**Background**

Table tennis clubs and home players want to train alone against steady, repeatable balls. They need a floor-standing ball launcher that stores balls, throws them over the net with chosen speed, spin and direction, and rolls away after use. We make moulded plastic sports goods and plan 4,000 launchers a year.

**Goals**

- Hold 200 balls of 40.0 to 40.6 mm, 2.7 g each.
- Throw at 4 to 15 m/s, up to 80 balls a minute.
- Give no spin, topspin, backspin, sidespin and the diagonals between them.
- From 0.6 m behind the end line, cover the full width of the far half of a 2,740 by 1,525 mm table. Any point across that width must be within reach by the next ball.
- Let the player set the throw by hand from 15° down to 25° up.
- Release the ball 150 to 300 mm above the 760 mm table top.
- Free ordinary jams unaided. The player must reach the rest without tools.
- Let the upper part come off its stand with one hand tool and stand on its own for transport.

**Constraints**

- At most 1,200 mm high in any setting, within an 800 mm circle on the floor, and at most 9 kg empty.
- Stand without rocking on uneven hall floors, roll, and lock in place.
- A hand may lean on the edge of the ball store with 100 N, downward, without breaking or tipping the machine.
- Supply is an outside 24 V, 2 A adapter with a 5.5 by 2.1 mm plug. No mains enters the machine.
- Hair must stay clear of any gears.
- Dry indoor use.
- Moulds may have at most three slides. Assembly is by hand, with screwdrivers and simple jigs.

---

**What the brief fixes**

At 80 balls a minute, one ball follows another after 0.75 s. From 0.6 m behind the table, the near corners of the far half lie atan(762 / 1,970) = 21° to each side. The largest outside load is the 100 N lean, which outweighs the machine itself.

**Decisions**

1. **Store at half height, thrower above it.** With the store on top of the head, gravity would feed the balls, but a 181 mm hopper above a 1,055 mm machine gives 1,236 mm, over the limit. A store near the floor would need a row of about 20 balls. I put the hopper's underside at 510 mm and the bore at 969 mm. A column standing in the hopper then holds a row of only nine balls above the feeder, 0.24 N in all.

2. **Two wheels, and a head that rolls.** One wheel against a fixed pad moves the ball at half its rim speed, so 15 m/s needs 11,000 rpm from a 52 mm wheel, and every ball spins. Three wheels give all spins without rolling, but a third motor at 0.35 A breaks the 2 A supply. Two wheels reach 15 m/s at 5,500 rpm (π × 0.052 × 5,500 / 60).
   - Unequal speeds give spin. Rolling the head by hand to 90° each way, in 45° steps, turns the spin's direction.
   - The gap is 38 mm, so a 40 mm ball is squeezed by 2 mm between silicone tyres. Two pegs under each motor bracket set it.
   - A throw takes 0.0027 × 15 / 2 × 0.026 = 0.0005 N m s from each wheel. At its limit of 0.35 A a motor gives 9 mN m, and restores that in about 0.06 s.
   - The muzzle ends 97.5 mm ahead of the wheels' axes. The soft tyres then lie about 85 mm behind its mouth, out of reach of an 80 mm test finger; if it ended at the dial, they would lie only 30 mm in. Over 90 mm a 4 m/s ball sinks 9.81 × (0.09 / 4)² / 2 = 0.0025 m, and a 44 mm bore would leave a 40.6 mm ball only 1.7 mm. So the muzzle widens to 49 mm, which leaves 4.2 mm.

3. **Feeding without wedging.** The pickup wheel is two acetal discs that flank the balls, each with four sprung fingers, so a quarter turn moves one ball. A rigid paddle could wedge against a ball that lies wrongly. These fingers spring aside and ride over it.
   - I estimate 0.35 N m at the wheel, still to be tested with a full hopper. The motor gives 4 mN m × 160 × about 0.7 = 0.45 N m through three spur stages.
   - The driver limits the current and reverses on a jam. A stainless pawl keeps the row from falling back.
   - The bowl's floor slopes 14° to the mouth. Two coil springs on a slow hub break the arches that balls build there.

4. **Panning only the head.** A short duct swings on two pins ahead of the column, so the column and its row of balls stay still.
   - A standard servo drives it 3:1, which gives 100°/s. The 42° from corner to corner takes 0.42 s plus starting and stopping.
   - The head, estimated at 0.6 kg and at most 97 mm out, needs about 0.6 × 0.097² × 17.5 = 0.1 N m to reach that speed in 0.1 s. The long muzzle adds 0.02 × 0.166² × 17.5 = 0.01 N m. The drive is rated at 0.45 N m.
   - Direct drive would be faster than needed, and would pass on all the servo's play. The price of 3:1 is that the servo must turn 66° each way.

5. **Tilt and roll that stay put.** The rear tube hangs on two shoulder screws, and a thumb nut clamps it 20 mm behind the axis.
   - With 100 N of clamping, two faces at 0.2 friction hold 100 × 0.2 × 2 × 0.02 = 0.8 N m. The head's weight and its long muzzle ask at most 6 N × 0.057 m + 0.2 N × 0.126 m = 0.37 N m.
   - The head's two halves are alike, half a turn apart, so its weight doesn't roll it. A sprung 4 mm ball in a notch then has only the leads' pull to hold, which has to be tested.

6. **A stand that doesn't rock.** Three legs always touch the floor, where four would rock. Each carries a braked swivel caster at 320 mm radius. At 280 mm a lean on the front edge would tip the machine, with 10.2 N m against at most 9.0 N m.
   - The base is die-cast A380 with 3.5 mm walls, open and ribbed below. If one leg carried the lean and the whole machine, about 175 N at 295 mm from the hub, its root would see about 17 MPa.
   - The post is 50 by 2 mm steel tube. A lean on a front corner, 282 mm out, bends it by 28 N m, or 8 MPa. An M10 bolt draws its tapered foot into the hub.

7. **Leading the lean into the post.** A 6 mm steel flange takes four M6 screws from below. Ribs 26 mm tall cross at those screws in the hopper's floor. Under a lean on the front edge, two of them, each with 60 mm of floor, see 14.6 N m / 660 mm³ = 22 MPa. The same screws free the hopper, which then stands on four rubber feet.

8. **Leads and current.** One board lies under the sloping floor on a hatch. A stalled servo can ask for all that the 5 V converter gives, which is limited to 3 A: 5 × 3 / 0.85 / 24 = 0.74 A from the adapter. With 0.67 A for each wheel motor the sum would be 2.54 A, so I limit these to 0.35 A. With all four motors at their limits and the servo stalled, the board draws 2 × 0.35 + 2 × 0.23 + 0.74 = 1.90 A. One keyed lead joins hopper and column. Two more loop to the head, one with extra length for the roll.

**Making**

- Shells, hopper, bowl and covers: ABS, injection moulded with draft. 4,000 a year repays the moulds, and the screw bosses come with the part.
- Pivot guide, rear tube, collar, stirring and wheel hubs: glass-filled nylon, moulded, for pins and seats under load.
- Gears: acetal running against nylon, moulded.
- Clear front: polycarbonate from a polished tool, so that the row can be seen.
- Flange and motor brackets: laser-cut, the brackets then bent, so they need no stamping tool.
- Feed shaft, post plug, wheel sleeves and thumb nuts: turned.
- Springs: leaves laser-cut and bent from hard stainless strip, coils wound from wire.
- Bought: motors, servo, casters, bushes, washers, connectors, switch, screws and inserts.

**Assembly**

1. Screw the casters into the base. Weld plug and flange to the post, coat it, and draw it into the hub.
2. Bolt on the hopper. Fit feet, switch and sockets.
3. Build the wheel units into the head, then add rear tube, collar and pivot guide.
4. Fit motor, pawl, sensor and loom in the right column half, and close the left. Pass the pickup wheel in through the mouth and its shaft in from the right. Add gears, cover and clear front.
5. Set the pivot guide on its lower pin, trap it with the pan deck, key the gear sector to its upper pin, and mesh the servo dimple to dimple. Close the cap.
6. Screw in the bowl with its stirrer, then the hatch with the board. Lower the column onto two studs, tighten the thumb nuts, and plug in the lead.

For service, two thumb screws open the channel and two thumb nuts free the column. A worn throwing wheel comes out with its motor, once wing covers, front shell and two bracket screws are off; one set screw then frees it.

**Check against the brief**

- 200 balls: to be tested. At 40.6 mm they fill 7.0 L of about 12.6 L, or 56%, about all that loose packing allows. If they heap over the rim, the bowl must be deeper.
- 4 to 15 m/s: to be tested for slip, and for whether spinning balls clear the muzzle. The rims reach these speeds at 1,500 to 5,500 rpm.
- 80 a minute: to be tested. A finger that rides over a ball misses its stroke, so the wheel must run above 20 rpm. At rated torque it turns at about 23 rpm, or 92 strokes a minute.
- Spins: met, by five roll positions and two wheel speeds.
- Width of the far half: met only with careful aim. 22° each way, less 0.3° of play in the gears, leaves 0.5° over the 21.2° needed, and standing 20 mm off the table's centre line uses that up. A wider swing or an aiming aid has to be worked out.
- Any point by the next ball: to be tested under load. The servo's rated speed gives about 0.52 s with starting and stopping, against 0.75 s.
- Hand tilt: met, 20° down to 30° up.
- Release height: met, 156 to 286 mm above the table at the muzzle's mouth.
- Jams: reversing to be tested. Access without tools is met in the bowl and behind the clear front, but missed above it and in the head, where screws must come out. Both places must open by hand, and the wheels must stop before a finger can reach them; how has still to be worked out.
- Detachable upper part: met, four screws and one hex key.
- Height: met, 1,055 mm, and about 1,090 mm with the head tilted up and rolled.
- Floor circle: met, about 780 mm with the brake pedals outward.
- Mass: met by estimate, 7.6 kg.
- Rocking, rolling: met, by three legs on casters.
- Locking: open. The casters' brakes must stop the swivel as well as the wheel, or the machine can shift on their 18 mm trail; the order must specify this.
- Lean, strength: to be tested, at the stresses above.
- Lean, tipping: met by estimate, even when the casters trail inward. The centre of mass lies about 15 mm ahead of the post. At the front edge, 100 N × 82 mm = 8.2 N m stands against 75 N × 127 mm = 9.5 N m, and at the rear corners 100 N × 89 mm = 8.9 N m against about 75 N × 149 mm = 11 N m.
- Supply: plug and mains met, as only 24 V enters, by a 5.5 by 2.1 mm socket. Current to be tested. The sum is 1.90 A with a stalled servo, which leaves 0.10 A, or 5%, for the limits' tolerance. If they spread wider, the controller must pause the feeder while the servo stalls. The low limits slow the wheels' recovery after a throw, which has to be tested too.
- Hair and gears: met for the feed gears by a closed cover, and for the pan gears by the cap.
- Moulds: met, three slides at most, in the pivot guide: one from each side and one from above.
- Assembly by hand: open. Besides screwdrivers it takes hex keys, spanners, a hot tip for inserts and a press for bushes and clinch nuts. The buyer must be asked whether these are allowed.
- Dry indoor use: met, nothing needs a seal, and post and flange are painted.

One weak spot remains. The gap between pivot guide and column is open, and the servo can close it with 1.0 N m / 0.031 m = 32 N. Above and below the guide only 0.5 mm is open, so a soft flap on each side must cover the gap over the whole swing. Its shape, which must also clear the tilt clamp, has to be worked out, and its drag on the servo has to be tested. The model that follows lacks these flaps, the openings by hand that jams ask for, and the wider swing or aiming aid, and it can't be released before all three are in it.

design.py (build123d, millimetres) builds the pieces and their assembly, and ends with product, the parts list, where each made piece names the folder of its shop programs. Its other words: bodies: what moves as one, the first standing still; joins: how the copies of a body hold; joints: a tree, each at 0 in the pose drawn; stops: copies that meet at the end of a range; couples: gears, screws, belts and cables; followers: pushed along until they touch; springs: their two ends; cables: drawn only; order: each copy with the way it comes from, and how far; show: about six seconds of the product at work; tube: a soft hose that may be pinched shut; carries: the load of its use; yearly: how many are made in a year; spec: the ratings, loads, sizes and flows of such a product; drives: what moves each axis; tools: tool points with their payload. Part 1 of 4:

FILE: design.py
"""Floor-standing table tennis robot: caster stand, hopper, ball column with feeder, and a two-wheel head that pans, tilts and rolls."""

import functools
import math

from build123d import *


# Axes
BALL_D = 40
BORE_Z, TILT_SET = 969, -3  # height of the tilt axis, and how the head stands
PAN_Y, TILT_AHEAD, WHEELS_AHEAD = 0, 40, 57  # the pan axis stands over the post; tilt axis and wheels follow it
FEED_Y, FEED_Z = 28, 574  # axis of the pickup wheel
PAN_RANGE, TILT_DOWN, TILT_UP, ROLL_RANGE, ROLL_STEP = 22, 20, 30, 90, 45

# Moulding
DRAFT, FINE_DRAFT, CAST_DRAFT = 1, 0.6, 2
WALL, THIN_WALL, RIB = 2.5, 2, 1.5
PILOT_D, CLEAR_D, BOSS_D, WELL_D, WELL_OUT_D = 2.3, 3.2, 5.8, 6.2, 9.4  # for tapping screws 2.9
BIG_PILOT_D, BIG_CLEAR_D, BIG_BOSS_D = 3.3, 4.6, 8  # for tapping screws 4.2

# Leads
LEAD_D, LEAD_HOLE_D, GROMMET_LIP, TIE_W = 2.8, 6, 1.5, 2.5
TRUNK_D, TRUNK_HOLE_D, TRUNK_HOLE_FLATS = 6, 12.7, 11.5  # the hole of a strain relief bushing 5N-4
LOOM_SOCKET, LEAD_SOCKET, SERVO_SOCKET = (6.9, 15.9), (6.9, 6.9), (5, 10.5)  # panel housings: Micro-Fit 3.0 of ten and of two poles, SL of three
SOCKET_IN, SOCKET_OUT, PLUG_OUT, SOCKET_PLAY, PLUG_HOLE_D = 9, 8, 13, 0.1, 8  # a PH plug passes the hole

# Stand
LEG_R, LEG_ANGLES, LEG_ROOT_W, LEG_TIP_D = 320, (90, 210, 330), 48, 35  # so long that a lean on the hopper's edge doesn't tip it
HUB_D, HUB_TOP, HUB_BOTTOM, HUB_FLAT_R = 86, 134, 90, 33
LEG_TOP = ((HUB_FLAT_R, HUB_TOP), (190, 117), (340, 86))  # radius and height along the arch
LEG_UNDER = ((46, HUB_BOTTOM), (180, 81), (302, 63))
CASTER_H, BASE_WALL, BASE_RIB, LEG_RIBS = 63, 3.5, 2.2, (105, 175, 245)
SOCKET_FLOOR, SOCKET_UNDER, SOCKET_OUT_D = 92, 86.5, 56.5  # a bolt draws the post's tapered foot down on the socket's floor
NOSE_D, NOSE_BORE, NOSE_BOTTOM = 42, 35, 74
BOLT_CORE_D, BOLT_HOLE_D, SPRUE_DRILL = 10.4, 11, 21
STEM_BOSS_D, STEM_THREAD, STEM_DRILL = 18, 17.5, 20.5  # M10 x 15 caster stem
CASTER_WHEEL_D, CASTER_WHEEL_W, CASTER_TRAIL, CASTER_TURNS = 38, 19, 18, (160, 182, 140)
POST_D, POST_WALL, POST_TAPER, POST_CHAMFER = 50, 2, 1, 0.3
PLUG_D, PLUG_H, PLUG_CHAMFER, POST_Z = POST_D - 2 * POST_WALL - 0.3, 12, 2, SOCKET_FLOOR + 0.5
FLANGE_W, FLANGE_L, FLANGE_T, FLANGE_R, FLANGE_VENT_D = 126, 156, 6, 12, 20
FLANGE_X, FLANGE_Y, FLANGE_HOLE_D, FLANGE_INSERT_D, FLANGE_INSERT_L = 50, 65, 6.6, 7, 12  # four M6 from below
FLANGE_HOLES = [(x * FLANGE_X, y * FLANGE_Y) for x in (-1, 1) for y in (-1, 1)]

# Hopper; heights from its underside
HOPPER_Z, HOPPER_W, HOPPER_FRONT, HOPPER_BACK = 510, 404, -224, 118
FRONT_R, BACK_R, RIM_W = 48, 8, 18
TUB_H, TUB_FLOOR, RIM_H, BEAD = 176, 3, 181, 0.8
LOW_RIB, TALL_RIB = 9.5, 26  # the tall ribs cross at the flange's screws, and lead a lean on the rim into them
TUB_RIBS_X = {-120: LOW_RIB, -FLANGE_X: TALL_RIB, -20: LOW_RIB, 20: LOW_RIB, FLANGE_X: TALL_RIB}  # place and height
TUB_RIBS_Y = {-130: LOW_RIB, -FLANGE_Y: 21, -15: LOW_RIB, 15: LOW_RIB, FLANGE_Y: LOW_RIB}
FUNNEL_Y, FUNNEL_Z, FUNNEL_SLOPE = -34, 17.5, 14  # lowest point of the sloping floor
GATE_POST = (0, -45)
TOWERS = [(x * side, y) for x, y in ((150, -150), (170, 80), (85, -100)) for side in (-1, 1)]
TOWER_D, TOWER_BORE, BOWL_BOSS_H = 13, 8.8, 13
STUDS = [(side * 59, 108.5) for side in (-1, 1)]
TRIM_PEGS = [(side * 191, y) for y in (-150, 80) for side in (-1, 1)]
TRIM_PEG_D, TRIM_HOLE_D = 3, 3.7  # rim and bowl don't shrink quite alike
FOOT_H, FOOT_NECK_H, FOOT_R, FOOT_W, FOOT_ARC, FOOT_TURN = 9, 3, 38.5, 16, 46, 27
FOOT_CENTRES = {(side * (HOPPER_W / 2 - FRONT_R), y): turn for side in (-1, 1) for y, turn in
                ((HOPPER_FRONT + FRONT_R, 270 + side * (90 - FOOT_TURN)), (HOPPER_BACK - FRONT_R, 90 - side * (90 - FOOT_TURN)))}
FOOT_PEG_TURN = 15
PANEL_Z, SOCKET_X, SWITCH_X, JACK_X = 27, 92, 122, 150  # on the back wall
BOARD_AT, BOARD_Z, BOARD_L, BOARD_W, BOARD_T = (128, -5), 12, 90, 100, 1.6
POWER_HEADER, TRUNK_HEADER, STIRRER_HEADER = (14, BOARD_W / 2 - 7), (-18, BOARD_W / 2 - 7), (-38, -6)  # keyed, JST VH and XH
BOARD_HOLES = [(x * (BOARD_L / 2 - 5), y * (BOARD_W / 2 - 5)) for x in (-1, 1) for y in (-1, 1)]
HATCH_X, HATCH_L, HATCH_W, HATCH_LAP = BOARD_AT[0], 96, 116, 12  # the opening under the board
HATCH_SCREWS = [(HATCH_X + x * (HATCH_L + HATCH_LAP) / 2, y * 48) for x in (-1, 1) for y in (-1, 1)]
VENTS = [(HATCH_X + 8 * k, y) for k in range(-3, 4) for y in (-35, 35)]

# Stirrer, on a turret of the bowl; its heights from the turret's top
TURRET_AT, TURRET_H = (0, -92), 72
GEARMOTOR_D, GEARBOX_L, GEARMOTOR_L, GEARMOTOR_BOSS_D, GEARMOTOR_PITCH = 25, 25, 56, 7, 17  # 25GA-370 gearmotor
OUTPUT_D, OUTPUT_FLAT, OUTPUT_L, OUTPUT_FLAT_L = 4, 1.5, 12, 8
BELL_D, BELL_TOP, BELL_KNOB, BELL_LUG, BELL_SCREW_Z = 37, 5, 12, 7, 7.7
STIRRERS, STIRRER_Z, STIRRER_L, STIRRER_D, STIRRER_WIRE, PEG_L, PEG_GRIP = 2, -16.5, 48, 6, 0.8, 7, 0.3  # the coils bite into their pegs

# Column, seen from its right: first backward, then up from the pickup wheel's axis, then outward from the seam
ROW_BACK = 4.5  # how far behind the pan axis the second ball waits
TRACK_R, CHANNEL_R, ELBOW_R = 30, 21.5, 45  # radius of the balls' path round the wheel, half the channel, radius of the upper guide
BORE_V, PAN_U = BORE_Z - FEED_Z, PAN_Y - FEED_Y
COLUMN_BACK, COLUMN_FRONT, COLUMN_TOP, COLUMN_BOTTOM = 68.5, 18, BORE_V + 26, -54
OUTLET_U, SHELF_V, SHELF_U = TRACK_R - ELBOW_R, BORE_V - 26, PAN_U - 10
WINDOW_LOW, WINDOW_HIGH, WINDOW_HALF = 88, 326, 22.2
FOOT_FRONT, SCOOP_U, SCOOP_SLOPE, MOUTH_TOP, MOUTH_HALF = -40, -61, 4, 53, 24.2
FOOT_HALF, NECK_HALF, TAPER_FROM, COLUMN_EDGE_R = 41.5, 33.5, 124, 4
EAR_V, EAR_T, EAR_FRONT, EAR_BACK, EAR_TIP, EAR_BLEND = HOPPER_Z + TUB_H + WALL - FEED_Z, 4.4, 62, 89, 74, 7
COLUMN_SCREWS = [(60, -40), (60, 95), (60, 185), (60, 305), (57, 385), (-6, 345), (0.5, 61)]
COLUMN_DATUM, SEAT_SLOT = COLUMN_SCREWS[1], 0.8  # this boss locates the halves; the seats of the others are so much longer up the column
DECK_SCREWS = [(u, 29.3) for u in (-6, 58)]
THUMB_X, THUMB_VS = 27, (118, 275)
FRONT_RIBS = [WINDOW_LOW + 7 + 48 * k for k in range(5)]
CATCH_V, CATCH_W, CATCH_L, CATCH_RISE, CATCH_FOOT, CATCH_HOLE = 48.6, 25, 38, 28, 6, 4.4  # each stroke lifts the row 12 past the tip
SENSOR_AT, DUCT_HOLE, MOTOR_HOLE = (60, 250), (58, 64), (1, 71)
LEAD_VS, LOOM_AT, SERVO_SOCKET_AT = (232, 400), (58.3, -10), (50, COLUMN_TOP - 3)  # the sockets of the loom

# Feeder
FINGERS, FINGER_W, FINGER_T, FINGER_ROOT, SLIT = 4, 11, 1.4, 8, 1.2  # a quarter turn is one ball's pitch
FINGER_TIP_T, FINGER_TAPER = 1, (10, 20)  # a finger thins to its tip between these distances from the axis, and thickens from there to the hub
DISC_R, PICKUP_HUB_R, PICKUP_HALF, PICKUP_DOG, GUSSET_R, GUSSET_W = 36.5, 7, 23.5, 1.5, 18, 13
NOSE_R, NOSE_W, NOSE_TIP_R = 32, 15, 3  # the fingers' noses: how far from the axis and from the seam
STRIPPER_T, STRIPPER_LOW, STRIPPER_W = 2.2, 7, 11
SHAFT_D, SHAFT_FLAT, JOURNAL_D, SHAFT_LEFT, SHAFT_SHOULDER, SHAFT_RIGHT = 8, 3, 6, -31.6, -23.6, 63
BUSH_WALL, BUSH_GRIP, LEFT_BUSH_W = 2, 0.08, 0.2 - SHAFT_SHOULDER  # sintered bushes to ISO 2795, as long as their bore is wide
SHAFT_FLATS, SHAFT_CHAMFER = ((SHAFT_SHOULDER, 24), (53, SHAFT_RIGHT)), 0.5
FINE_MODULE, FEED_MODULE, PINION_TEETH, GEAR_SHIFT = 0.5, 0.8, 12, 0.35
FIRST_TEETH, SECOND_TEETH, MAIN_TEETH = 64, 60, 72  # 160 : 1
FEED_MOTOR, SECOND_TURN, MESH_PLAY, PINION_L = (-18, 70), 75, 0.1, 4.2  # the axes stand MESH_PLAY further apart than the pitch circles ask
PINION_W, FIRST_W, SECOND_W, MAIN_W, PIN_W = 44.5, 45, 49, 54.5, 40.5  # where each begins, from the seam
CASE_FRONT, CASE_BACK, CASE_LOW, CASE_HIGH, CASE_R, CASE_H = -34, 64.4, -34, 83, 14, 26
CASE_POSTS = [(46, -22), (22, 75.5), (-25, 27)]
TRUNK_AT, PARTITION = (48, 32), [(-5.5, CASE_HIGH), (-5.5, 69.5), (4, 60.5), (24, 59.5), (36.5, 45), (36.5, CASE_LOW)]

# Pan drive, from the pan axis and the deck's underside
PAN_MODULE, SECTOR_TEETH, SERVO_TEETH, SECTOR_SPAN = 1, 51, 17, 5  # 3 : 1
SERVO_X, SERVO_Z, SERVO_TAB_Z, PAN_GEAR_Z = -10, 16, 23.5, 5.5
SERVO_Y = math.sqrt((PAN_MODULE * (SECTOR_TEETH + SERVO_TEETH) / 2 + MESH_PLAY) ** 2 - SERVO_X ** 2)
SERVO_SCREWS, SERVO_PEGS = ([(x * 24, SERVO_Y + x * y * 5) for x in (-1, 1)] for y in (1, -1))
SERVO_HOLE_D, MARK_D = 4.2, 1.2
CAP_POSTS, DECK_HOLE_D = [(side * 20, 64) for side in (-1, 1)], 14
CAP_FRONT, CAP_BACK, CAP_H = -12, 99, 57
CAP_ROWS = ((0, 44, 0), (19, 43, 0.8), (38, 40, 2.5), (CAP_H, 34.5, 6))  # height, half width, set-back of front and back

# Pivot guide and rear tube
GUIDE_IN, GUIDE_OUT, CHEEK_IN, CHEEK_OUT, CHEEK_R = 22.5, 25.5, 27.55, 31.5, 10
PAN_PIN_D, PAN_PIN_FLATS, PAN_PIN_TOP, LOWER_PIN_D = 8, 6, 38, 6
TUBE_BORE, TUBE_D, TUBE_FROM, TUBE_TO, STOP_R = 42.4, 46.4, 4, 37, 25
TUBE_FLANGE_Z, TUBE_FLANGE_T, TUBE_FLANGE_D, PAD_X, PAD_R, PAD_BACK = 17.6, 3, 64, CHEEK_IN - 0.1, 7, 12
CLAMP_R, CLAMP_SLOT, CLAMP_FACE, PIVOT_D = 20, 5.4, 30.8, 4  # the clamp grips this far behind the tilt axis; the pivots are DIN 923 M3
PADS, CLAMP_X, INSERT_GRIP = {-1: PAD_BACK, 1: CLAMP_R + PAD_R}, PAD_X - 0.25, 0.06  # how far each pad reaches back, and the face of the clamp's insert
RING_D, RING_BORE, RING_L, RING_CHAMFER, THRUST_BORE, THRUST_T = 50, 46.6, 12, 0.4, 57.5, 1.5
DETENT_R, DETENT_D, DETENT_DIP, DETENT_POCKET = 28.6, 4, 0.8, 13
DETENT_SPRING_D, DETENT_WIRE = 3.8, 0.5
COLLAR_D, COLLAR_SCREWS = 69, [(x * 12, y * 39) for x in (-1, 1) for y in (-1, 1)]
LEAF_T, LEAF_W, LEAF_R = 0.2, 7.8, 0.8
LEAF_X, LEAF_SCREW_X, LEAF_HEEL, LEAF_HOLE, LEAF_KNEE, LEAF_L, LEAF_RISE, LEAF_TAIL, LEAF_BACK = 22.4, 25, 2.2, 2.4, 2, 30, 10, 4, 40
KNOB_D, KNOB_H, KNOB_CHAMFER = 13, 12, 0.6

# Head, seen from the front: from the bore, and forward from the plane of the wheels' axes
WHEEL_D, WHEEL_W, WHEEL_GAP, HUB_RIM_D = 52, 14, 38, 44
SLEEVE_D, SLEEVE_FROM, SLEEVE_TO, SLEEVE_SCREW_Z = 8, -10.9, 5.5, -8.7  # along the shaft, from the wheel's middle
WHEEL_Y = (WHEEL_D + WHEEL_GAP) / 2
BARREL_D, MUZZLE_D, DIAL_D, DIAL_T, OCTAGON = 43, 44, 65, 2.5, 71
MUZZLE_FRONT, MUZZLE_MOUTH, MUZZLE_ROOT_D = 97.5, 49, 53  # so long that an 80 mm test finger doesn't reach the tyres
HOUSING_H, HOUSING_TIP, HOUSING_ROOT, HOUSING_R, HOUSING_BLEND = 79, 18.5, 26.5, 14, 3
HOUSING_FRONT, OCTAGON_FRONT, HEAD_BACK, WING_DEPTH = 33, 40, 36, 19.5
WING_TOP, WING_CURVE = 64, ((80, 64), (66, 32.5), (22, 13))
SHELL_SCREWS = [(x * 14, y * 66) for x in (-1, 1) for y in (-1, 1)]
WING_SCREWS, WING_LEAD = [(67.5, 54), (45, 25.5)], (55.5, WHEEL_Y)
MOTOR_D, MOTOR_L, MOTOR_SHAFT_D, MOTOR_SHAFT_L, MOTOR_FLAT, MOTOR_PITCH, MOTOR_X = 27.7, 37.8, 2.3, 15, 0.88, 16, 13.5  # 385 can motor
MOTOR_BOSS_HOLE, MOTOR_SCREW_HOLE, CLINCH_HOLE, MOTOR_SHAFT_UNDER = 10.2, 2.8, 4.2, 0.01  # the shaft is ground so far under its size
BRACKET_T, BRACKET_W, BRACKET_TOP, BRACKET_TIP, PEG_HOLE_D = 1.5, 28, 9, 37, 4
BRACKET_PEGS, BRACKET_SCREWS = ([(x, WHEEL_Y + y * 9) for y in (-1, 1)] for x in (23.5, 31.5))  # the pegs set the wheel gap
HEAD_VENTS, VENT_L, VENT_W = [*[(x, WHEEL_Y) for x in (39, 43, 47)], *[(x, 55) for x in (-4, 0, 4)]], 13, 2  # behind motor and wheel
HOOK_R, HOOK_W, HOOK_T, HOOK_L, HOOK_BARB = 27.5, 6, 1.2, 8, 0.6  # snap hooks of the dial
ROLL_PLAY = WHEELS_AHEAD - HEAD_BACK - TUBE_FLANGE_Z - TUBE_FLANGE_T  # along the bore; the detent's spring takes it up
DETENT_SPRING_L, SOCKET_END = DETENT_POCKET - DETENT_D + DETENT_DIP + ROLL_PLAY, TUBE_TO - WHEELS_AHEAD + ROLL_PLAY + 0.3


# ---------------------------------------------------------------- shapes that many pieces share

def slope(angle):
    return math.tan(math.radians(angle))


def polar(r, angle, centre=(0, 0)):
    return centre[0] + r * math.cos(math.radians(angle)), centre[1] + r * math.sin(math.radians(angle))


def bearing_of(start, end):
    return math.degrees(math.atan2(end[1] - start[1], end[0] - start[0]))


def facing(at, way, x_dir=None):
    """The place at a point with z along way."""
    return Plane(at, x_dir=x_dir, z_dir=way).location


def outline(points, radii=0):
    """A polygon, its corners rounded by one radius or by one each."""
    radii = radii if isinstance(radii, (list, tuple)) else [radii] * len(points)
    with BuildSketch() as sketch:
        with BuildLine():
            Polyline(*points, close=True)
        make_face()
        for point, r in zip(points, radii):
            if r:
                fillet(sketch.vertices().sort_by_distance((*point, 0))[0], r)
    return sketch.sketch


def oblong(x0, x1, y0, y1, r=0):
    return outline([(x0, y0), (x1, y0), (x1, y1), (x0, y1)], r)


def inset(shape, by):
    with BuildSketch() as sketch:
        add(shape)
        offset(amount=-by, kind=Kind.INTERSECTION)
    return sketch.sketch


def rib_line(points, radii=0, t=RIB):
    """The section of a rib that follows a line with rounded corners."""
    with BuildSketch() as sketch:
        if len(points) == 2:
            with Locations(tuple((a + b) / 2 for a, b in zip(*points))):
                SlotCenterToCenter(math.dist(*points), t, rotation=bearing_of(*points))
        else:
            with BuildLine():
                FilletPolyline(*points, radius=radii)
                offset(amount=t / 2)
            make_face()
    return sketch.sketch


def sector(r0, r1, a0, a1, r=0):
    """Part of a ring, from angle a0 to a1."""
    with BuildSketch() as sketch:
        with BuildLine():
            inner, outer = (CenterArc((0, 0), radius, a0, a1 - a0) for radius in (r0, r1))
            Line(inner @ 0, outer @ 0)
            Line(inner @ 1, outer @ 1)
        make_face()
        if r:
            fillet(sketch.vertices(), r)
    return sketch.sketch


def drafted(shape, start, end, angle=FINE_DRAFT):
    """A sketch extruded from height start to end. It narrows by the draft angle, or widens if that is negative."""
    neutral, solids = Plane((0, 0, start), z_dir=(0, 0, end - start)), []
    for face in shape.faces():
        prism = Solid.extrude(face.moved(Pos(0, 0, start)), (0, 0, end - start))
        sides = [side for side in prism.faces() if abs(side.normal_at().Z) < 1e-6]
        solids.append(prism.draft(sides, neutral, angle) if angle else prism)
    return solids[0] if len(solids) == 1 else Compound(solids)


def rod(d, start, end, angle=0):
    """A round post or core pin, d across at height start, drafted likewise."""
    plane, h = Plane((0, 0, start), z_dir=(0, 0, end - start)), abs(end - start)
    return Solid.make_cone(d / 2, d / 2 - h * slope(angle), h, plane) if angle else Solid.make_cylinder(d / 2, h, plane)


def boss(d, tip, root):
    return rod(d, tip, root, -FINE_DRAFT)


def core_pin(d, mouth, floor):
    return rod(d, mouth, floor, FINE_DRAFT)


def peg(d, root, h):
    """A locating peg, with a lead-in."""
    return turned([(0, root), (d / 2, root), (d / 2, root + h - 0.6), (d / 2 - 0.6, root + h), (0, root + h)])


def slab(x0, x1, y0, y1, z0, z1):
    return Solid.make_box(x1 - x0, y1 - y0, z1 - z0, Plane((x0, y0, z0)))


def cup(shape, rim, floor, r, wall=0, angle=DRAFT):
    """The body of a drafted shell with a rounded floor edge; with a wall, the room in it."""
    floor -= math.copysign(wall, floor - rim)
    body = drafted(inset(shape, wall) if wall else shape, rim, floor, angle)
    return body.fillet(max(r - wall, 0.5), body.edges().filter_by(lambda e: abs(e.bounding_box().center().Z - floor) < 1e-4))


def turned(profile):
    """The solid of revolution about z of a profile of radii and heights."""
    return Solid.revolve(Plane.XZ * outline(profile).face(), 360, Axis.Z)


def gear_outline(module, teeth, shift=0, only=None):
    """Involute teeth of 20 degrees, the first on the x axis, with 0.16 modules of backlash in a pair. only: so many teeth to each side of it."""
    pitch, pressure = module * teeth / 2, math.radians(20)
    base, tip, root = pitch * math.cos(pressure), pitch + module * (1 + shift), pitch - module * (1.25 - shift)
    involute = lambda a: math.tan(a) - a
    half = lambda r: math.degrees((math.pi / 2 - 0.08 + 2 * shift * math.tan(pressure)) / teeth + involute(pressure) - involute(math.acos(min(base / r, 1))))
    start, step = base if base > root + 0.1 * module else root, 360 / teeth
    flank, edges = (start, (start + tip) / 2, tip), []
    for k in range(teeth) if only is None else range(-only, only + 1):
        rise, fall = ([polar(r, k * step + side * half(r)) for r in flank] for side in (-1, 1))
        feet = [polar(root, k * step + side * half(start)) for side in (-1, 1)]
        edges += [Edge.make_three_point_arc(*rise), Edge.make_line(rise[-1], fall[-1]), Edge.make_three_point_arc(*fall)]
        if start > root:
            edges += [Edge.make_line(feet[0], rise[0]), Edge.make_line(fall[0], feet[1])]
        edges.append(Edge.make_line(feet[1], (0, 0) if k == only else polar(root, (k + 1) * step - half(start))))
    if only is not None:
        edges.append(Edge.make_line((0, 0), polar(root, -only * step - half(start))))
    return Face(Wire(edges))


def flatted(d, flat, both=False):
    """A circle with a flat toward +y, or with two."""
    with BuildSketch() as sketch:
        Circle(d / 2)
        add(oblong(-d, d, -flat if both else -d, flat), mode=Mode.INTERSECT)
    return sketch.sketch


# ---------------------------------------------------------------- stand

def base_plan():
    with BuildSketch() as plan:
        Circle(HUB_D / 2)
        with PolarLocations(0, len(LEG_ANGLES), LEG_ANGLES[0]):
            add(outline([(0, -LEG_ROOT_W / 2), (LEG_R, -LEG_TIP_D / 2), (LEG_R, LEG_TIP_D / 2), (0, LEG_ROOT_W / 2)]))
        with PolarLocations(LEG_R, len(LEG_ANGLES), LEG_ANGLES[0]):
            Circle(LEG_TIP_D / 2)
        fillet([v for v in plan.vertices() if abs(math.hypot(v.X, v.Y) - HUB_D / 2) < 0.01 and abs(v.Y) > 0.01], 6)
        fillet([v for v in plan.vertices() if math.hypot(v.X, v.Y) > LEG_R], 12)
    return plan.sketch


def under_arch(arch, rise=0):
    """All that lies below an arch, turned about the post."""
    points = [(r, z + rise) for r, z in arch]
    with BuildPart() as part:
        with BuildSketch(Plane.XZ):
            with BuildLine():
                ThreePointArc(*points)
                Polyline(points[-1], (2 * LEG_R, points[-1][1]), (2 * LEG_R, 0), (0, 0), (0, points[0][1]), points[0])
            make_face()
        revolve(axis=Axis.Z)
    return part.part


def base_body(wall=0):
    """Hub and legs as a solid; with a wall, the room under them."""
    with BuildPart() as part:
        add(drafted(inset(base_plan(), wall) if wall else base_plan(), CASTER_H, HUB_TOP + 5, CAST_DRAFT))
        add(under_arch(LEG_TOP, -wall), mode=Mode.INTERSECT)
        top = [f for f in part.faces() if f.normal_at().Z > 0.9]
        fillet([e for f in top for e in f.edges() if sum(e in g.edges() for g in top) == 1 and e.geom_type != GeomType.CIRCLE], 1.2 if wall else 3)
    return part.part


@functools.cache
def base_casting():
    """Three arched legs, hollow and ribbed from below, round a socket for the post."""
    with BuildPart() as inside:
        with BuildSketch(mode=Mode.PRIVATE) as ribs:
            with PolarLocations(0, len(LEG_ANGLES), LEG_ANGLES[0]):
                add(rib_line([(POST_D / 2, 0), (LEG_R + LEG_TIP_D / 2, 0)], t=BASE_RIB))
                for r in LEG_RIBS:
                    add(rib_line([(r, -LEG_ROOT_W / 2), (r, LEG_ROOT_W / 2)], t=BASE_RIB))
        add(drafted(ribs.sketch, 78, HUB_TOP, -1))
        add(under_arch(LEG_TOP, -24), mode=Mode.SUBTRACT)
        add(rod(SOCKET_OUT_D, SOCKET_UNDER, HUB_TOP, -CAST_DRAFT))
        add(rod(NOSE_D, NOSE_BOTTOM, SOCKET_UNDER, -3))
        add(rod(NOSE_BORE, NOSE_BOTTOM, SOCKET_UNDER, 3), mode=Mode.SUBTRACT)
        with PolarLocations(LEG_R, len(LEG_ANGLES), LEG_ANGLES[0]):
            add(rod(STEM_BOSS_D, CASTER_H, HUB_BOTTOM + 3, -CAST_DRAFT))
    with BuildPart() as part:
        add(base_body())
        add(under_arch(LEG_UNDER), mode=Mode.SUBTRACT)
        add(base_body(BASE_WALL), mode=Mode.SUBTRACT)
        add(inside.part & base_body(BASE_WALL / 2))
        add(rod(POST_D + 0.25, HUB_TOP, SOCKET_FLOOR, POST_TAPER), mode=Mode.SUBTRACT)
        add(rod(POST_D + 1.2, HUB_TOP, HUB_TOP - 1.5, 25), mode=Mode.SUBTRACT)
        add(rod(BOLT_CORE_D, SOCKET_UNDER, HUB_TOP, 1), mode=Mode.SUBTRACT)
        with PolarLocations(LEG_R, len(LEG_ANGLES), LEG_ANGLES[0]):
            add(rod(7.9, CASTER_H, CASTER_H + STEM_DRILL, 2.2), mode=Mode.SUBTRACT)
    return part.part


def make_base():
    """The socket's floor is flat up to the bolt's hole, so that the draw bolt clamps it solid between washer and plug."""
    with BuildPart() as part:
        add(base_casting())
        Hole(BOLT_HOLE_D / 2)
        with PolarLocations(LEG_R, len(LEG_ANGLES), LEG_ANGLES[0]):
            with Locations((0, 0, CASTER_H)):
                add(turned([(0, 0), (5, 0), (5, STEM_THREAD), (4.25, STEM_THREAD), (4.25, STEM_DRILL), (0, STEM_DRILL + 1.5)]), mode=Mode.SUBTRACT)
    return part.part


POST_L = HOPPER_Z - FLANGE_T - POST_Z


def make_post():
    taper = HUB_TOP - POST_Z
    with BuildPart() as part:
        add([rod(POST_D, taper, POST_L), rod(POST_D, taper, 0, POST_TAPER)])
        chamfer(part.edges().sort_by(Axis.Z)[0], POST_CHAMFER)
        Hole(POST_D / 2 - POST_WALL)
    return part.part


def make_post_plug():
    """Welded into the post's foot, with the seam in its chamfer; the M10 draw bolt clamps its face on the socket's floor."""
    with BuildPart() as part:
        with BuildSketch():
            Circle(PLUG_D / 2)
        extrude(amount=PLUG_H)
        chamfer(part.edges().sort_by(Axis.Z)[-1], PLUG_CHAMFER)
        Hole(5)
    return part.part


def make_flange():
    """Welded on the post; four M6 go up through it into the hopper's inserts, and free the hopper to stand on its feet."""
    with BuildPart() as part:
        with BuildSketch():
            RectangleRounded(FLANGE_W, FLANGE_L, FLANGE_R)
            Circle(FLANGE_VENT_D / 2, mode=Mode.SUBTRACT)
        extrude(amount=FLANGE_T)
        with Locations(*FLANGE_HOLES):
            Hole(FLANGE_HOLE_D / 2)
    return part.part


# ---------------------------------------------------------------- hopper

def hopper_plan(by=0):
    """The hopper from above, set in by so much."""
    half, front, back = HOPPER_W / 2 - by, HOPPER_FRONT + by, HOPPER_BACK - by
    return outline([(-half, front), (half, front), (half, back), (-half, back)], [FRONT_R - by] * 2 + [max(BACK_R - by, 4)] * 2)


def funnel_height(at):
    """Top of the sloping floor over a point."""
    return FUNNEL_Z + math.dist(at, (0, FUNNEL_Y)) * slope(FUNNEL_SLOPE)


def tower_height(at):
    return round(funnel_height(at) - WALL - BOWL_BOSS_H)


def foot_spots(turn=0):
    return [polar(FOOT_R, angle + turn, centre) for centre, angle in FOOT_CENTRES.items()]


def on_back_wall(x, out=0):
    """A place on the outside of the hopper's back wall, z pointing out of it."""
    return Pos(x, HOPPER_BACK - (TUB_H - PANEL_Z) * slope(FINE_DRAFT), PANEL_Z) * Rot(-90 - FINE_DRAFT, 0, 0) * Pos(0, 0, out)


def panel_cutouts():
    """For the GX16 socket, the 19 x 13 rocker switch and the DC socket."""
    tools = (SOCKET_X, rod(16.2, -5, 30)), (SWITCH_X, slab(-9.55, 9.55, -6.4, 6.4, -5, 30)), (JACK_X, rod(8.2, -5, 30))
    return [facing(on_back_wall(x).position, (0, 1, 0), (1, 0, 0)) * tool for x, tool in tools]


def tub_body(wall=0):
    return cup(hopper_plan(), TUB_H, 0, 4, wall, FINE_DRAFT)


def hatch_opening(by=0):
    return oblong(HATCH_X - HATCH_L / 2 + by, HATCH_X + HATCH_L / 2 - by, by - HATCH_W / 2, HATCH_W / 2 - by, 4 - by)


def make_hopper():
    """The outer tub: ribbed floor, towers for the bowl, bosses for the flange, the hatch and the feet."""
    with BuildPart() as ribs:
        for x, height in TUB_RIBS_X.items():
            add(drafted(rib_line([(x, HOPPER_FRONT), (x, HOPPER_BACK)]), height, 2, -DRAFT))
        for y, height in TUB_RIBS_Y.items():
            add(drafted(rib_line([(-HOPPER_W / 2, y), (HOPPER_W / 2, y)]), height, 2, -DRAFT))
        for x, y in FLANGE_HOLES:
            add(drafted(rib_line([(x, y), (math.copysign(HOPPER_W / 2, x), y)], t=THIN_WALL), TALL_RIB, 2, -FINE_DRAFT))
    with BuildPart() as part:
        add(tub_body())
        add(tub_body(WALL) & slab(-HOPPER_W, HOPPER_W, -HOPPER_W, HOPPER_W, TUB_FLOOR, TUB_H), mode=Mode.SUBTRACT)
        add(ribs.part & tub_body(WALL / 2))
        add(drafted(hatch_opening(), 0, BOARD_Z, -DRAFT), mode=Mode.SUBTRACT)
        for at in TOWERS:
            with Locations(at):
                add(boss(TOWER_D, tower_height(at), 1))
                add(boss(TOWER_BORE, tower_height(at) - WALL, 0), mode=Mode.SUBTRACT)
                Hole(BIG_CLEAR_D / 2)
        for spots, d, pilot in ((foot_spots(), BIG_BOSS_D, BIG_PILOT_D), (HATCH_SCREWS, BOSS_D, PILOT_D)):
            with Locations(*spots):
                add(boss(d, 11, 1))
                add(core_pin(pilot, 0, 11), mode=Mode.SUBTRACT)
        with Locations(*FLANGE_HOLES):
            add(boss(FLANGE_INSERT_D + 6, TALL_RIB, 1))
            add([rod(FLANGE_INSERT_D, 0, TALL_RIB), boss(FLANGE_INSERT_D + 0.4, FLANGE_INSERT_L + 1, TALL_RIB)], mode=Mode.SUBTRACT)
        with Locations(*foot_spots(-FOOT_PEG_TURN), *foot_spots(FOOT_PEG_TURN)):
            add(rod(4, 0, TUB_FLOOR), mode=Mode.SUBTRACT)
        add(panel_cutouts(), mode=Mode.SUBTRACT)
    return part.part


def make_hatch():
    """Carries the board, and comes off from below with four screws."""
    half, side = HATCH_L / 2 + HATCH_LAP, (HATCH_W + HATCH_LAP) / 2
    with BuildPart() as part:
        add(drafted(oblong(HATCH_X - half, HATCH_X + half, -side, side, 6), 0, -WALL, 0))
        chamfer(part.edges().group_by(Axis.Z)[0], 1)
        add(drafted(hatch_opening(0.3) - hatch_opening(0.3 + RIB), 0, WALL, 3))
        with Locations(BOARD_AT), Locations(*BOARD_HOLES):
            add(boss(BOSS_D, BOARD_Z, 0))
            add(core_pin(PILOT_D, BOARD_Z, 0), mode=Mode.SUBTRACT)
        with BuildSketch():
            with Locations(*HATCH_SCREWS):
                Circle(CLEAR_D / 2 + 0.1)
            with Locations(*VENTS):
                SlotOverall(30, 3, rotation=90)
        extrude(amount=-WALL, mode=Mode.SUBTRACT)
    return part.part


def basin(wall=0):
    """The room for the balls, grown by a wall."""
    apex, reach = FUNNEL_Z - wall / math.cos(math.radians(FUNNEL_SLOPE)), HOPPER_W
    funnel = turned([(0, apex), (reach, apex + reach * slope(FUNNEL_SLOPE)), (reach, RIM_H), (0, RIM_H)])
    return drafted(inset(hopper_plan(RIM_W), -wall) if wall else hopper_plan(RIM_W), TUB_H + WALL, 0, DRAFT) & Pos(0, FUNNEL_Y) * Rot(0, 0, 90) * funnel


def feeder_opening():
    half, case, back = FOOT_HALF + 0.6, FOOT_HALF + CASE_H + 3, FEED_Y + COLUMN_BACK + 0.6
    scoop, lip, front, case_front = MOUTH_HALF + 0.6, FEED_Y + SCOOP_U - 0.5, FEED_Y + FOOT_FRONT - 0.6, FEED_Y + CASE_FRONT - 1
    return outline([(-half, front), (-scoop, front), (-scoop, lip), (scoop, lip), (scoop, front), (half, front), (half, case_front), (case, case_front), (case, back), (-half, back)], 1)


def turret(wall=0):
    """The turret over the stirring motor; with a wall, the room in it."""
    return Pos(TURRET_AT) * rod(GEARMOTOR_D + 0.4 + 2 * (WALL - wall), TURRET_H - wall, 0, -DRAFT)


def make_bowl():
    """The inner shell: a flange that lies on the tub, walls, and a floor that slopes to the feeder's mouth, with the stirrer's turret."""
    with BuildPart() as part:
        add(drafted(hopper_plan(-BEAD), TUB_H, TUB_H + WALL, 0))
        fillet(part.edges().group_by(Axis.Z)[0], 1)
        fillet(part.edges().group_by(Axis.Z)[-1], BEAD)
        add(drafted(hopper_plan(WALL + 0.3), TUB_H, TUB_H - 5, 3) - drafted(hopper_plan(WALL + 2.3), TUB_H, TUB_H - 5, -DRAFT))
        add(basin(WALL))
        with Locations(*STUDS):
            add(boss(13.2, TUB_H - 5.5, TUB_H))
        for at in TOWERS:
            with Locations(at):
                add(boss(BIG_BOSS_D, tower_height(at), funnel_height(at) + 2))
                add(core_pin(BIG_PILOT_D, tower_height(at), tower_height(at) + BOWL_BOSS_H - 0.5), mode=Mode.SUBTRACT)
        with Locations(GATE_POST):
            add(boss(5, FUNNEL_Z - 4, FUNNEL_Z + 4))
        for x, y in STUDS:  # seats that meet the ears' draft
            with BuildSketch(Plane.XZ.offset(-y)):
                add(outline([(x - 12, TUB_H + 1), (x + 12, TUB_H + 1), *[(s, TUB_H + WALL + abs(s) * slope(FINE_DRAFT)) for s in (x + 12, x - 12)]]))
            extrude(amount=6, both=True)
        add(basin(), mode=Mode.SUBTRACT)
        add(turret() & basin(WALL / 2))
        add(turret(WALL), mode=Mode.SUBTRACT)
        with BuildSketch(Plane.XY.offset(TURRET_H)), Locations(TURRET_AT):
            Circle(GEARMOTOR_BOSS_D / 2 + 0.1)
            with GridLocations(GEARMOTOR_PITCH, 0, 2, 1):
                Circle(CLEAR_D / 2)
        extrude(amount=-WALL, mode=Mode.SUBTRACT)
        add(drafted(feeder_opening(), 0, RIM_H / 2, 0), mode=Mode.SUBTRACT)
        with Locations(*STUDS):
            add(rod(6, TUB_H - 6, RIM_H + 1), mode=Mode.SUBTRACT)
        with Locations(*TRIM_PEGS):
            add(rod(TRIM_HOLE_D, TUB_H, RIM_H), mode=Mode.SUBTRACT)
    return part.part


def make_rim():
    """The pale frame that caps the bowl's flange; the column's ears lie between its ends."""
    with BuildPart() as part:
        with BuildSketch():
            add(hopper_plan())
            add([hopper_plan(RIM_W), oblong(-EAR_TIP - 0.5, EAR_TIP + 0.5, 0, HOPPER_W)], mode=Mode.SUBTRACT)
        extrude(amount=WALL)
        fillet(part.edges().group_by(Axis.Z)[-1], 1.2)
        with Locations(*TRIM_PEGS):
            add(rod(TRIM_PEG_D, 0, -WALL))
    return part.part


def make_foot():
    """A rubber pad that follows the hopper's corner; the origin is that corner's centre."""
    with BuildPart() as part:
        add(drafted(sector(FOOT_R - FOOT_W / 2, FOOT_R + FOOT_W / 2, -FOOT_ARC / 2, FOOT_ARC / 2, 2), -FOOT_NECK_H, -FOOT_H, DRAFT))
        fillet(part.edges().group_by(Axis.Z)[0], 1)
        add(drafted(sector(FOOT_R - FOOT_W / 2 + 1.5, FOOT_R + FOOT_W / 2 - 3.5, -FOOT_ARC / 2 + 2, FOOT_ARC / 2 - 2, 2), -FOOT_NECK_H, 0, DRAFT))
        with Locations(polar(FOOT_R, -FOOT_PEG_TURN), polar(FOOT_R, FOOT_PEG_TURN)):
            add(rod(3.8, 0, TUB_FLOOR))
        with Locations(Pos(FOOT_R, 0, -FOOT_H) * Rot(180, 0, 0)):
            CounterBoreHole(2.2, 4.4, 4.5)
    return part.part


def stirrer_places():
    """Where each stirring spring begins on its hub, z along the spring."""
    return [Rot(0, 0, 360 * k / STIRRERS) * facing((BELL_D / 2 + 0.5, 0, STIRRER_Z), (1, 0, 0)) for k in range(STIRRERS)]


def bell(wall=0):
    with BuildSketch() as plan:
        Circle(BELL_D / 2)
    return cup(plan.sketch, STIRRER_Z, BELL_TOP, 3, wall, FINE_DRAFT)


def bell_core():
    """The seat of the set screw's insert, and the screw's way to the flat."""
    return [facing((0, 0, BELL_SCREW_Z), (0, 1, 0)) * turned([(0, OUTPUT_FLAT), (CLEAR_D / 2, OUTPUT_FLAT), (CLEAR_D / 2, BELL_LUG - 4), (2, BELL_LUG - 4), (2, BELL_D), (0, BELL_D)])]


def make_stirring_hub():
    """A bell over the turret, with a peg for each spring. The springs sweep the floor ahead of the mouth, and break the arches that the balls build there."""
    skirt, end = STIRRER_Z - STIRRER_D / 2, OUTPUT_L - WALL
    with BuildPart() as part:
        add([bell(), rod(BELL_D, STIRRER_Z, skirt, FINE_DRAFT)])
        add([bell(THIN_WALL), rod(BELL_D - 2 * THIN_WALL, STIRRER_Z, skirt, -FINE_DRAFT)], mode=Mode.SUBTRACT)
        add([rod(OUTPUT_D + 5, BELL_TOP - 1, BELL_KNOB, FINE_DRAFT), rod(OUTPUT_D + 5, BELL_TOP - 1, end - OUTPUT_FLAT_L + 0.5)])
        add(drafted(oblong(-3.5, 3.5, 0, BELL_LUG + 0.05), BELL_TOP - 1, BELL_KNOB))
        add([place * rod(STIRRER_D - 2 * STIRRER_WIRE + PEG_GRIP, -1.5, PEG_L) for place in stirrer_places()])
        add(drafted(flatted(OUTPUT_D + 0.04, OUTPUT_FLAT + 0.02), end, 0, -FINE_DRAFT), mode=Mode.SUBTRACT)
        add(bell_core(), mode=Mode.SUBTRACT)
    return part.part


def make_stirring_spring():
    with BuildPart() as part:
        with BuildSketch():
            Circle(STIRRER_D / 2)
            Circle(STIRRER_D / 2 - STIRRER_WIRE, mode=Mode.SUBTRACT)
        extrude(amount=STIRRER_L)
    return part.part


def make_board():
    """The controller, bare."""
    with BuildPart() as part:
        with BuildSketch():
            Rectangle(BOARD_L, BOARD_W)
            with Locations(*BOARD_HOLES):
                Circle(CLEAR_D / 2, mode=Mode.SUBTRACT)
        extrude(amount=BOARD_T)
    return part.part


# ---------------------------------------------------------------- column and feeder

def between(a, ra, b, rb):
    """The point ra from a and rb from b, left of the line from a to b."""
    d = math.dist(a, b)
    return polar(ra, bearing_of(a, b) + math.degrees(math.acos((ra ** 2 + d ** 2 - rb ** 2) / (2 * ra * d))), a)


SECOND_AT = polar(FEED_MODULE * (PINION_TEETH + MAIN_TEETH) / 2 + MESH_PLAY, SECOND_TURN)
FIRST_AT = between(SECOND_AT, FEED_MODULE * (PINION_TEETH + SECOND_TEETH) / 2 + MESH_PLAY, FEED_MOTOR, FINE_MODULE * (PINION_TEETH + FIRST_TEETH) / 2 + MESH_PLAY)
FEED_MOTOR_SCREWS = [(FEED_MOTOR[0], FEED_MOTOR[1] + side * MOTOR_PITCH / 2) for side in (-1, 1)]
STRIPPER_U = TRACK_R - CHANNEL_R - STRIPPER_T


def column_half_width(v):
    return FOOT_HALF + (NECK_HALF - FOOT_HALF) * max(v - TAPER_FROM, 0) / (COLUMN_TOP - TAPER_FROM)


@functools.cache
def column_body(wall=0):
    """One half of the column as a solid, open at top and bottom; with a wall, the room in it."""
    low, high, out, into = COLUMN_BOTTOM - 20, COLUMN_TOP + 20, COLUMN_EDGE_R + 1.5, 1.5
    corners = {(COLUMN_BACK, low): out, (COLUMN_BACK, high): out, (OUTLET_U, high): out, (OUTLET_U, SHELF_V): into, (SHELF_U, SHELF_V): out,
               (SHELF_U, SHELF_V - 12): out, (-8, WINDOW_HIGH): out, (COLUMN_FRONT, WINDOW_HIGH): into, (COLUMN_FRONT, WINDOW_LOW): into,
               (FOOT_FRONT, WINDOW_LOW): out + 4, (FOOT_FRONT, low): out}
    side = outline(list(corners), list(corners.values()))
    with BuildPart() as part:
        add(drafted(inset(side, wall) if wall else side, 0, FOOT_HALF + 1, DRAFT))
        with BuildSketch(Plane.YZ):
            add(outline([(low - 5, -1), (high + 5, -1), *[(v, column_half_width(v) - wall) for v in (high + 5, TAPER_FROM, low - 5)]]))
        extrude(amount=100, both=True, mode=Mode.INTERSECT)
        outer = [f for f in part.faces() if f.normal_at().Z > 0.9]
        fillet([e for f in outer for e in f.edges() if sum(e in g.edges() for g in outer) == 1], COLUMN_EDGE_R - wall)
        add([drafted(oblong(-100, 100, low - 5, COLUMN_BOTTOM), 0, 50, -DRAFT), slab(-100, 100, COLUMN_TOP, high + 5, 0, 50)], mode=Mode.SUBTRACT)
    return part.part


def track(r):
    """A line beside the balls' path, r further out: along the scoop, round the wheel, up the column and over the upper guide."""
    around = TRACK_R + r
    floor = lambda u: -around / math.cos(math.radians(SCOOP_SLOPE)) - u * slope(SCOOP_SLOPE)
    return [(SCOOP_U - 5, floor(SCOOP_U - 5)), (around, floor(around)), (around, BORE_V + r), (OUTLET_U - 5, BORE_V + r)]


def socket_hole(size):
    return oblong(*[side * (length / 2 + SOCKET_PLAY) for length in size for side in (-1, 1)])


def column_openings():
    """What is open toward the seam: window, outlet, mouth, the pan pin's seat, and notches for the sockets of the head leads."""
    notch = lambda u0, u1, v0, v1, w: drafted(oblong(u0, u1, v0, v1), 0, w, DRAFT)
    half = LEAD_SOCKET[0] / 2 + SOCKET_PLAY
    return [notch(TRACK_R - CHANNEL_R - 0.6, COLUMN_FRONT + 8, WINDOW_LOW - 8, WINDOW_HIGH + 8, WINDOW_HALF),
            notch(OUTLET_U - 3, OUTLET_U + 5, BORE_V - CHANNEL_R - 0.6, BORE_V + CHANNEL_R + 0.6, CHANNEL_R + 0.5),
            notch(SCOOP_U - 5, FOOT_FRONT + 8, COLUMN_BOTTOM - 5, MOUTH_TOP, MOUTH_HALF),
            facing((PAN_U, SHELF_V, 0), (0, 1, 0)) * rod(LOWER_PIN_D + 0.3, -4, 4),
            *[notch(COLUMN_BACK - 4, COLUMN_BACK + 4, v - half, v + half, half) for v in LEAD_VS]]


def stripper(low):
    """The rib that turns a ball off the wheel into the channel."""
    return drafted(oblong(STRIPPER_U, STRIPPER_U + STRIPPER_T, low, MOUTH_TOP + 4, 0.5), 0, FOOT_HALF, -FINE_DRAFT)


def stripper_window():
    """Leaves the stripper's lower end standing free between the wheel's discs."""
    return drafted(oblong(STRIPPER_U - 0.4, STRIPPER_U + STRIPPER_T + 0.4, STRIPPER_LOW - 0.4, DISC_R + 1), STRIPPER_W, FOOT_HALF + 1, -FINE_DRAFT)


def column_top_cores():
    """Pilot holes for the deck's screws."""
    return [facing((u, COLUMN_TOP, w), (0, 1, 0)) * boss(PILOT_D - 0.15, -11, 20) for u, w in DECK_SCREWS]


def column_front_cores(right):
    """The slot in the ear, and on the right the holes for the inserts of the clear front."""
    x, y = STUDS[1]
    slot = drafted(outline([(SCOOP_U - 20, x - 6), (y - FEED_Y + 2.8, x - 2.7), (y - FEED_Y + 2.8, x + 2.7), (SCOOP_U - 20, x + 6)], [0, 2.5, 2.5, 0]), -EAR_V - EAR_T - 1, -EAR_V + 1, 0)
    holes = [facing((COLUMN_FRONT, v, THUMB_X), (-1, 0, 0)) * rod(4, -7, 100) for v in THUMB_VS]
    return [Rot(90, 0, 0) * slot, *holes * right]


def ear_blend():
    """The flare from the column's side into its ear."""
    low = EAR_V + EAR_T - 0.6
    with BuildPart() as part:
        add(drafted(oblong(EAR_FRONT, EAR_FRONT + WALL, EAR_V + 1, low + EAR_BLEND), FOOT_HALF - WALL / 2, FOOT_HALF + EAR_BLEND))
        with BuildSketch(Plane.YZ):
            with Locations((low + EAR_BLEND, FOOT_HALF + EAR_BLEND - 0.1)):
                Circle(EAR_BLEND)
        extrude(amount=EAR_BACK, mode=Mode.SUBTRACT)
    return part.part

def column_half(right):
    """What both halves have: shell, channel ribs, scoop, upper guide, ear, the shelf of the servo's socket, and blocks for the deck's screws."""
    front, deep, (socket_u, socket_v) = TRACK_R - CHANNEL_R - RIB / 2, FOOT_HALF, SERVO_SOCKET_AT
    floor = drafted(rib_line(track(CHANNEL_R + RIB / 2), [TRACK_R + CHANNEL_R + RIB / 2, ELBOW_R + CHANNEL_R + RIB / 2]), 0, deep, -FINE_DRAFT)
    side_guide = lambda points: drafted(rib_line(points, ELBOW_R), CHANNEL_R + 0.5, deep, -FINE_DRAFT)
    past_disc = (TRACK_R, math.sqrt((DISC_R + THIN_WALL) ** 2 - TRACK_R ** 2))
    with BuildPart() as inside:
        add(floor)
        add(drafted(rib_line([(front, WINDOW_HIGH + 1), *track(-CHANNEL_R - RIB / 2)[2:]], ELBOW_R - CHANNEL_R - RIB / 2), 0, deep, -FINE_DRAFT))
        add(drafted(rib_line([(front, WINDOW_LOW - 1), (front, MOUTH_TOP + RIB / 2), (FOOT_FRONT - 5, MOUTH_TOP + RIB / 2)], 2), 0, deep, -FINE_DRAFT))
        add(stripper(DISC_R + 1.5 if right else STRIPPER_LOW))
        add(side_guide([(TRACK_R, CATCH_V + CATCH_FOOT + CATCH_L + 2) if right else past_disc, *track(0)[2:]]))
        if right:
            add(side_guide([past_disc, (TRACK_R, CATCH_V - 8)]))
        add(drafted(oblong(socket_u - 6, COLUMN_BACK, socket_v - 2.3, socket_v - 0.1), 0, deep, -FINE_DRAFT))
        add(Pos(socket_u, socket_v) * facing((0, 0, 0), (0, 1, 0), (1, 0, 0)) * drafted(socket_hole(SERVO_SOCKET), -5, 2, 0), mode=Mode.SUBTRACT)
        for u, w in DECK_SCREWS:
            add(drafted(oblong(u - 3, u + 3, COLUMN_TOP - 13, COLUMN_TOP + 5, 1), w - 3, deep, -FINE_DRAFT))
    with BuildPart() as ear:
        add(drafted(oblong(EAR_FRONT, EAR_BACK, EAR_V, EAR_V + EAR_T), 0, EAR_TIP))
        fillet(ear.edges().group_by(Axis.Z)[-1].sort_by(SortBy.LENGTH)[:2], 9)
        fillet([e for e in ear.faces().sort_by(Axis.Y)[-1].edges() if e.center().Z > 1], 2)
    with BuildPart() as part:
        add(column_body())
        add([ear.part, ear_blend()])
        add(column_body(WALL), mode=Mode.SUBTRACT)
        add(column_openings(), mode=Mode.SUBTRACT)
        add([inside.part & column_body(WALL / 2), floor & slab(SCOOP_U, FOOT_FRONT + 5, COLUMN_BOTTOM, 0, 0, MOUTH_HALF)])
        add(slab(TRACK_R + CHANNEL_R - 2, TRACK_R + CHANNEL_R + 4, SENSOR_AT[1] + 5.8, SENSOR_AT[1] + 14.2, 0, 3), mode=Mode.SUBTRACT)
    return part.part


def make_column_right():
    """Carries the feed motor and its gears, the sensor, the ball catch and the inserts of the clear front."""
    wall, edge = FOOT_HALF - WALL, LEAF_W / 2 + 0.15
    with BuildPart() as inside:
        for v in THUMB_VS:
            add(drafted(oblong(COLUMN_FRONT, COLUMN_FRONT + 5.2, v - 3.8, v + 3.8, 1), WINDOW_HALF + 1, FOOT_HALF, -FINE_DRAFT))
        with Locations(SENSOR_AT):
            add(boss(BOSS_D, 4, FOOT_HALF))
        with Locations((TRACK_R, CATCH_V)):  # the catch lies between two ribs, and can't turn about its screw
            add(drafted(oblong(-edge - 1, edge + 1, -3.5, 3.5), CATCH_W, FOOT_HALF, -FINE_DRAFT))
            add([drafted(oblong(x, x + RIB, -CATCH_FOOT, CATCH_FOOT), CATCH_W - RIB, FOOT_HALF, -FINE_DRAFT) for x in (-edge - RIB, edge)])
        add([boss(SHAFT_D + 4.5, PICKUP_HALF + 0.3, FOOT_HALF), boss(SHAFT_D + 2 * BUSH_WALL + 4, FOOT_HALF - SHAFT_D - THIN_WALL, FOOT_HALF)])
    with BuildPart() as part:
        add(column_half(True))
        add(inside.part & column_body(WALL / 2))
        for u, v in COLUMN_SCREWS:
            with Locations((u, v)):
                add(boss(BOSS_D, -1.5, column_half_width(v) - 1))
                add(core_pin(PILOT_D, -1.5, 11), mode=Mode.SUBTRACT)
        with Locations(FIRST_AT):
            add(boss(6, FIRST_W - 0.2, wall))
        with Locations(SECOND_AT):
            add(boss(6, SECOND_W - 0.2, wall))
        with Locations(FIRST_AT, SECOND_AT):
            add(rod(2.97, PIN_W, SECOND_W), mode=Mode.SUBTRACT)  # a light press; the gear cover traps the pins
        with Locations(*CASE_POSTS):
            add(boss(BOSS_D, FOOT_HALF + CASE_H - THIN_WALL, wall))
            add(core_pin(PILOT_D, FOOT_HALF + CASE_H - THIN_WALL, FOOT_HALF + 8), mode=Mode.SUBTRACT)
        with Locations(SENSOR_AT):
            add(core_pin(PILOT_D, 4, 14), mode=Mode.SUBTRACT)
        with Locations((TRACK_R, CATCH_V)):
            add(core_pin(BIG_PILOT_D, CATCH_W, wall), mode=Mode.SUBTRACT)
        add([boss(SHAFT_D + 0.6, FOOT_HALF - SHAFT_D, PICKUP_HALF), rod(SHAFT_D + 2 * BUSH_WALL - BUSH_GRIP, FOOT_HALF, FOOT_HALF - SHAFT_D)], mode=Mode.SUBTRACT)
        for spots, d in (([FEED_MOTOR], MOTOR_BOSS_HOLE), (FEED_MOTOR_SCREWS, MOTOR_SCREW_HOLE), ([MOTOR_HOLE, DUCT_HOLE], PLUG_HOLE_D)):
            with Locations(*spots):
                add(rod(d, wall - 0.1, FOOT_HALF), mode=Mode.SUBTRACT)
        add(Pos(LOOM_AT) * drafted(socket_hole(LOOM_SOCKET), wall - 0.1, FOOT_HALF, 0), mode=Mode.SUBTRACT)
        add([*column_top_cores(), *column_front_cores(True)], mode=Mode.SUBTRACT)
    return part.part


def make_column_left():
    """Carries the wells of the screws that close the column, the stripper's blade, and the blind seat of the feed shaft's left bush.
    One screw's seat is round and the others are slots, since the halves don't shrink quite alike."""
    with BuildPart() as inside:
        for u, v in COLUMN_SCREWS:
            with Locations((u, v)):
                add(boss(WELL_OUT_D, 0, FOOT_HALF))
            if u == SENSOR_AT[0]:
                add(drafted(oblong(TRACK_R + CHANNEL_R + RIB / 2, COLUMN_BACK, v - 1.5, v + 1.5), 0, FOOT_HALF, -FINE_DRAFT))
        add(boss(JOURNAL_D + 2 * BUSH_WALL + 4, LEFT_BUSH_W, FOOT_HALF))
    with BuildPart() as part:
        add(column_half(False))
        add(inside.part & column_body(WALL / 2))
        with Locations(*COLUMN_SCREWS):
            add(boss(WELL_D, 1.5 + WALL, FOOT_HALF), mode=Mode.SUBTRACT)
        for d, depth in ((BOSS_D + 0.2, 1.5), (CLEAR_D, 1.5 + WALL)):
            with BuildSketch():
                with Locations(COLUMN_DATUM):
                    Circle(d / 2)
                with Locations(*[at for at in COLUMN_SCREWS if at != COLUMN_DATUM]):
                    SlotCenterToCenter(SEAT_SLOT, d, rotation=90)
            extrude(amount=depth, mode=Mode.SUBTRACT)
        add([boss(JOURNAL_D + 2.5, FOOT_HALF - WALL, LEFT_BUSH_W), rod(JOURNAL_D + 2 * BUSH_WALL - BUSH_GRIP, LEFT_BUSH_W, LEFT_BUSH_W + JOURNAL_D)], mode=Mode.SUBTRACT)
        add([stripper_window(), *column_top_cores(), *column_front_cores(False)], mode=Mode.SUBTRACT)
        mirror(about=Plane.XY, mode=Mode.REPLACE)
    return part.part


FRONT_SEAT = -THUMB_X * slope(DRAFT)  # the column's drafted face, where the ears lie on it


def front_body(wall=0):
    """The clear front as a solid, from 3 behind the column's face forward; with a wall, the room in it."""
    half, top = WINDOW_HALF - 0.2 - wall, COLUMN_FRONT - TRACK_R + CHANNEL_R + THIN_WALL - wall
    lean, tuck = top * slope(DRAFT), -0.1 if wall else 0.1
    return Rot(90, 0, 0) * drafted(outline([(-half, 0), (tuck - half, -3), (half - tuck, -3), (half, 0), (half - lean, top), (lean - half, top)], [0, 0, 0, 0, 9 - wall, 9 - wall]),
                                   -WINDOW_LOW - 0.3, -WINDOW_HIGH + 0.3, 0)


def make_clear_front():
    """Closes the channel; cross ribs stiffen it, and two ears take the thumb screws."""
    top = COLUMN_FRONT - TRACK_R + CHANNEL_R + THIN_WALL
    with BuildPart() as part:
        add(front_body())
        for v in FRONT_RIBS:
            rib = drafted(oblong(-WINDOW_HALF - 1.3, WINDOW_HALF + 1.3, v - 1, v + 1), FRONT_SEAT + 0.1, top + 1.5, DRAFT)
            add(rib.fillet(4, rib.edges().group_by(Axis.Z)[-1].sort_by(SortBy.LENGTH)[:2]))
        with BuildSketch(Plane.XY.offset(FRONT_SEAT + 0.05)):
            with Locations(*[(THUMB_X - 2, v) for v in THUMB_VS]):
                SlotOverall(19, 15)
            with Locations(*[(THUMB_X, v) for v in THUMB_VS]):
                Circle(1.7, mode=Mode.SUBTRACT)
        extrude(amount=WALL)
        add(front_body(THIN_WALL), mode=Mode.SUBTRACT)
    return part.part
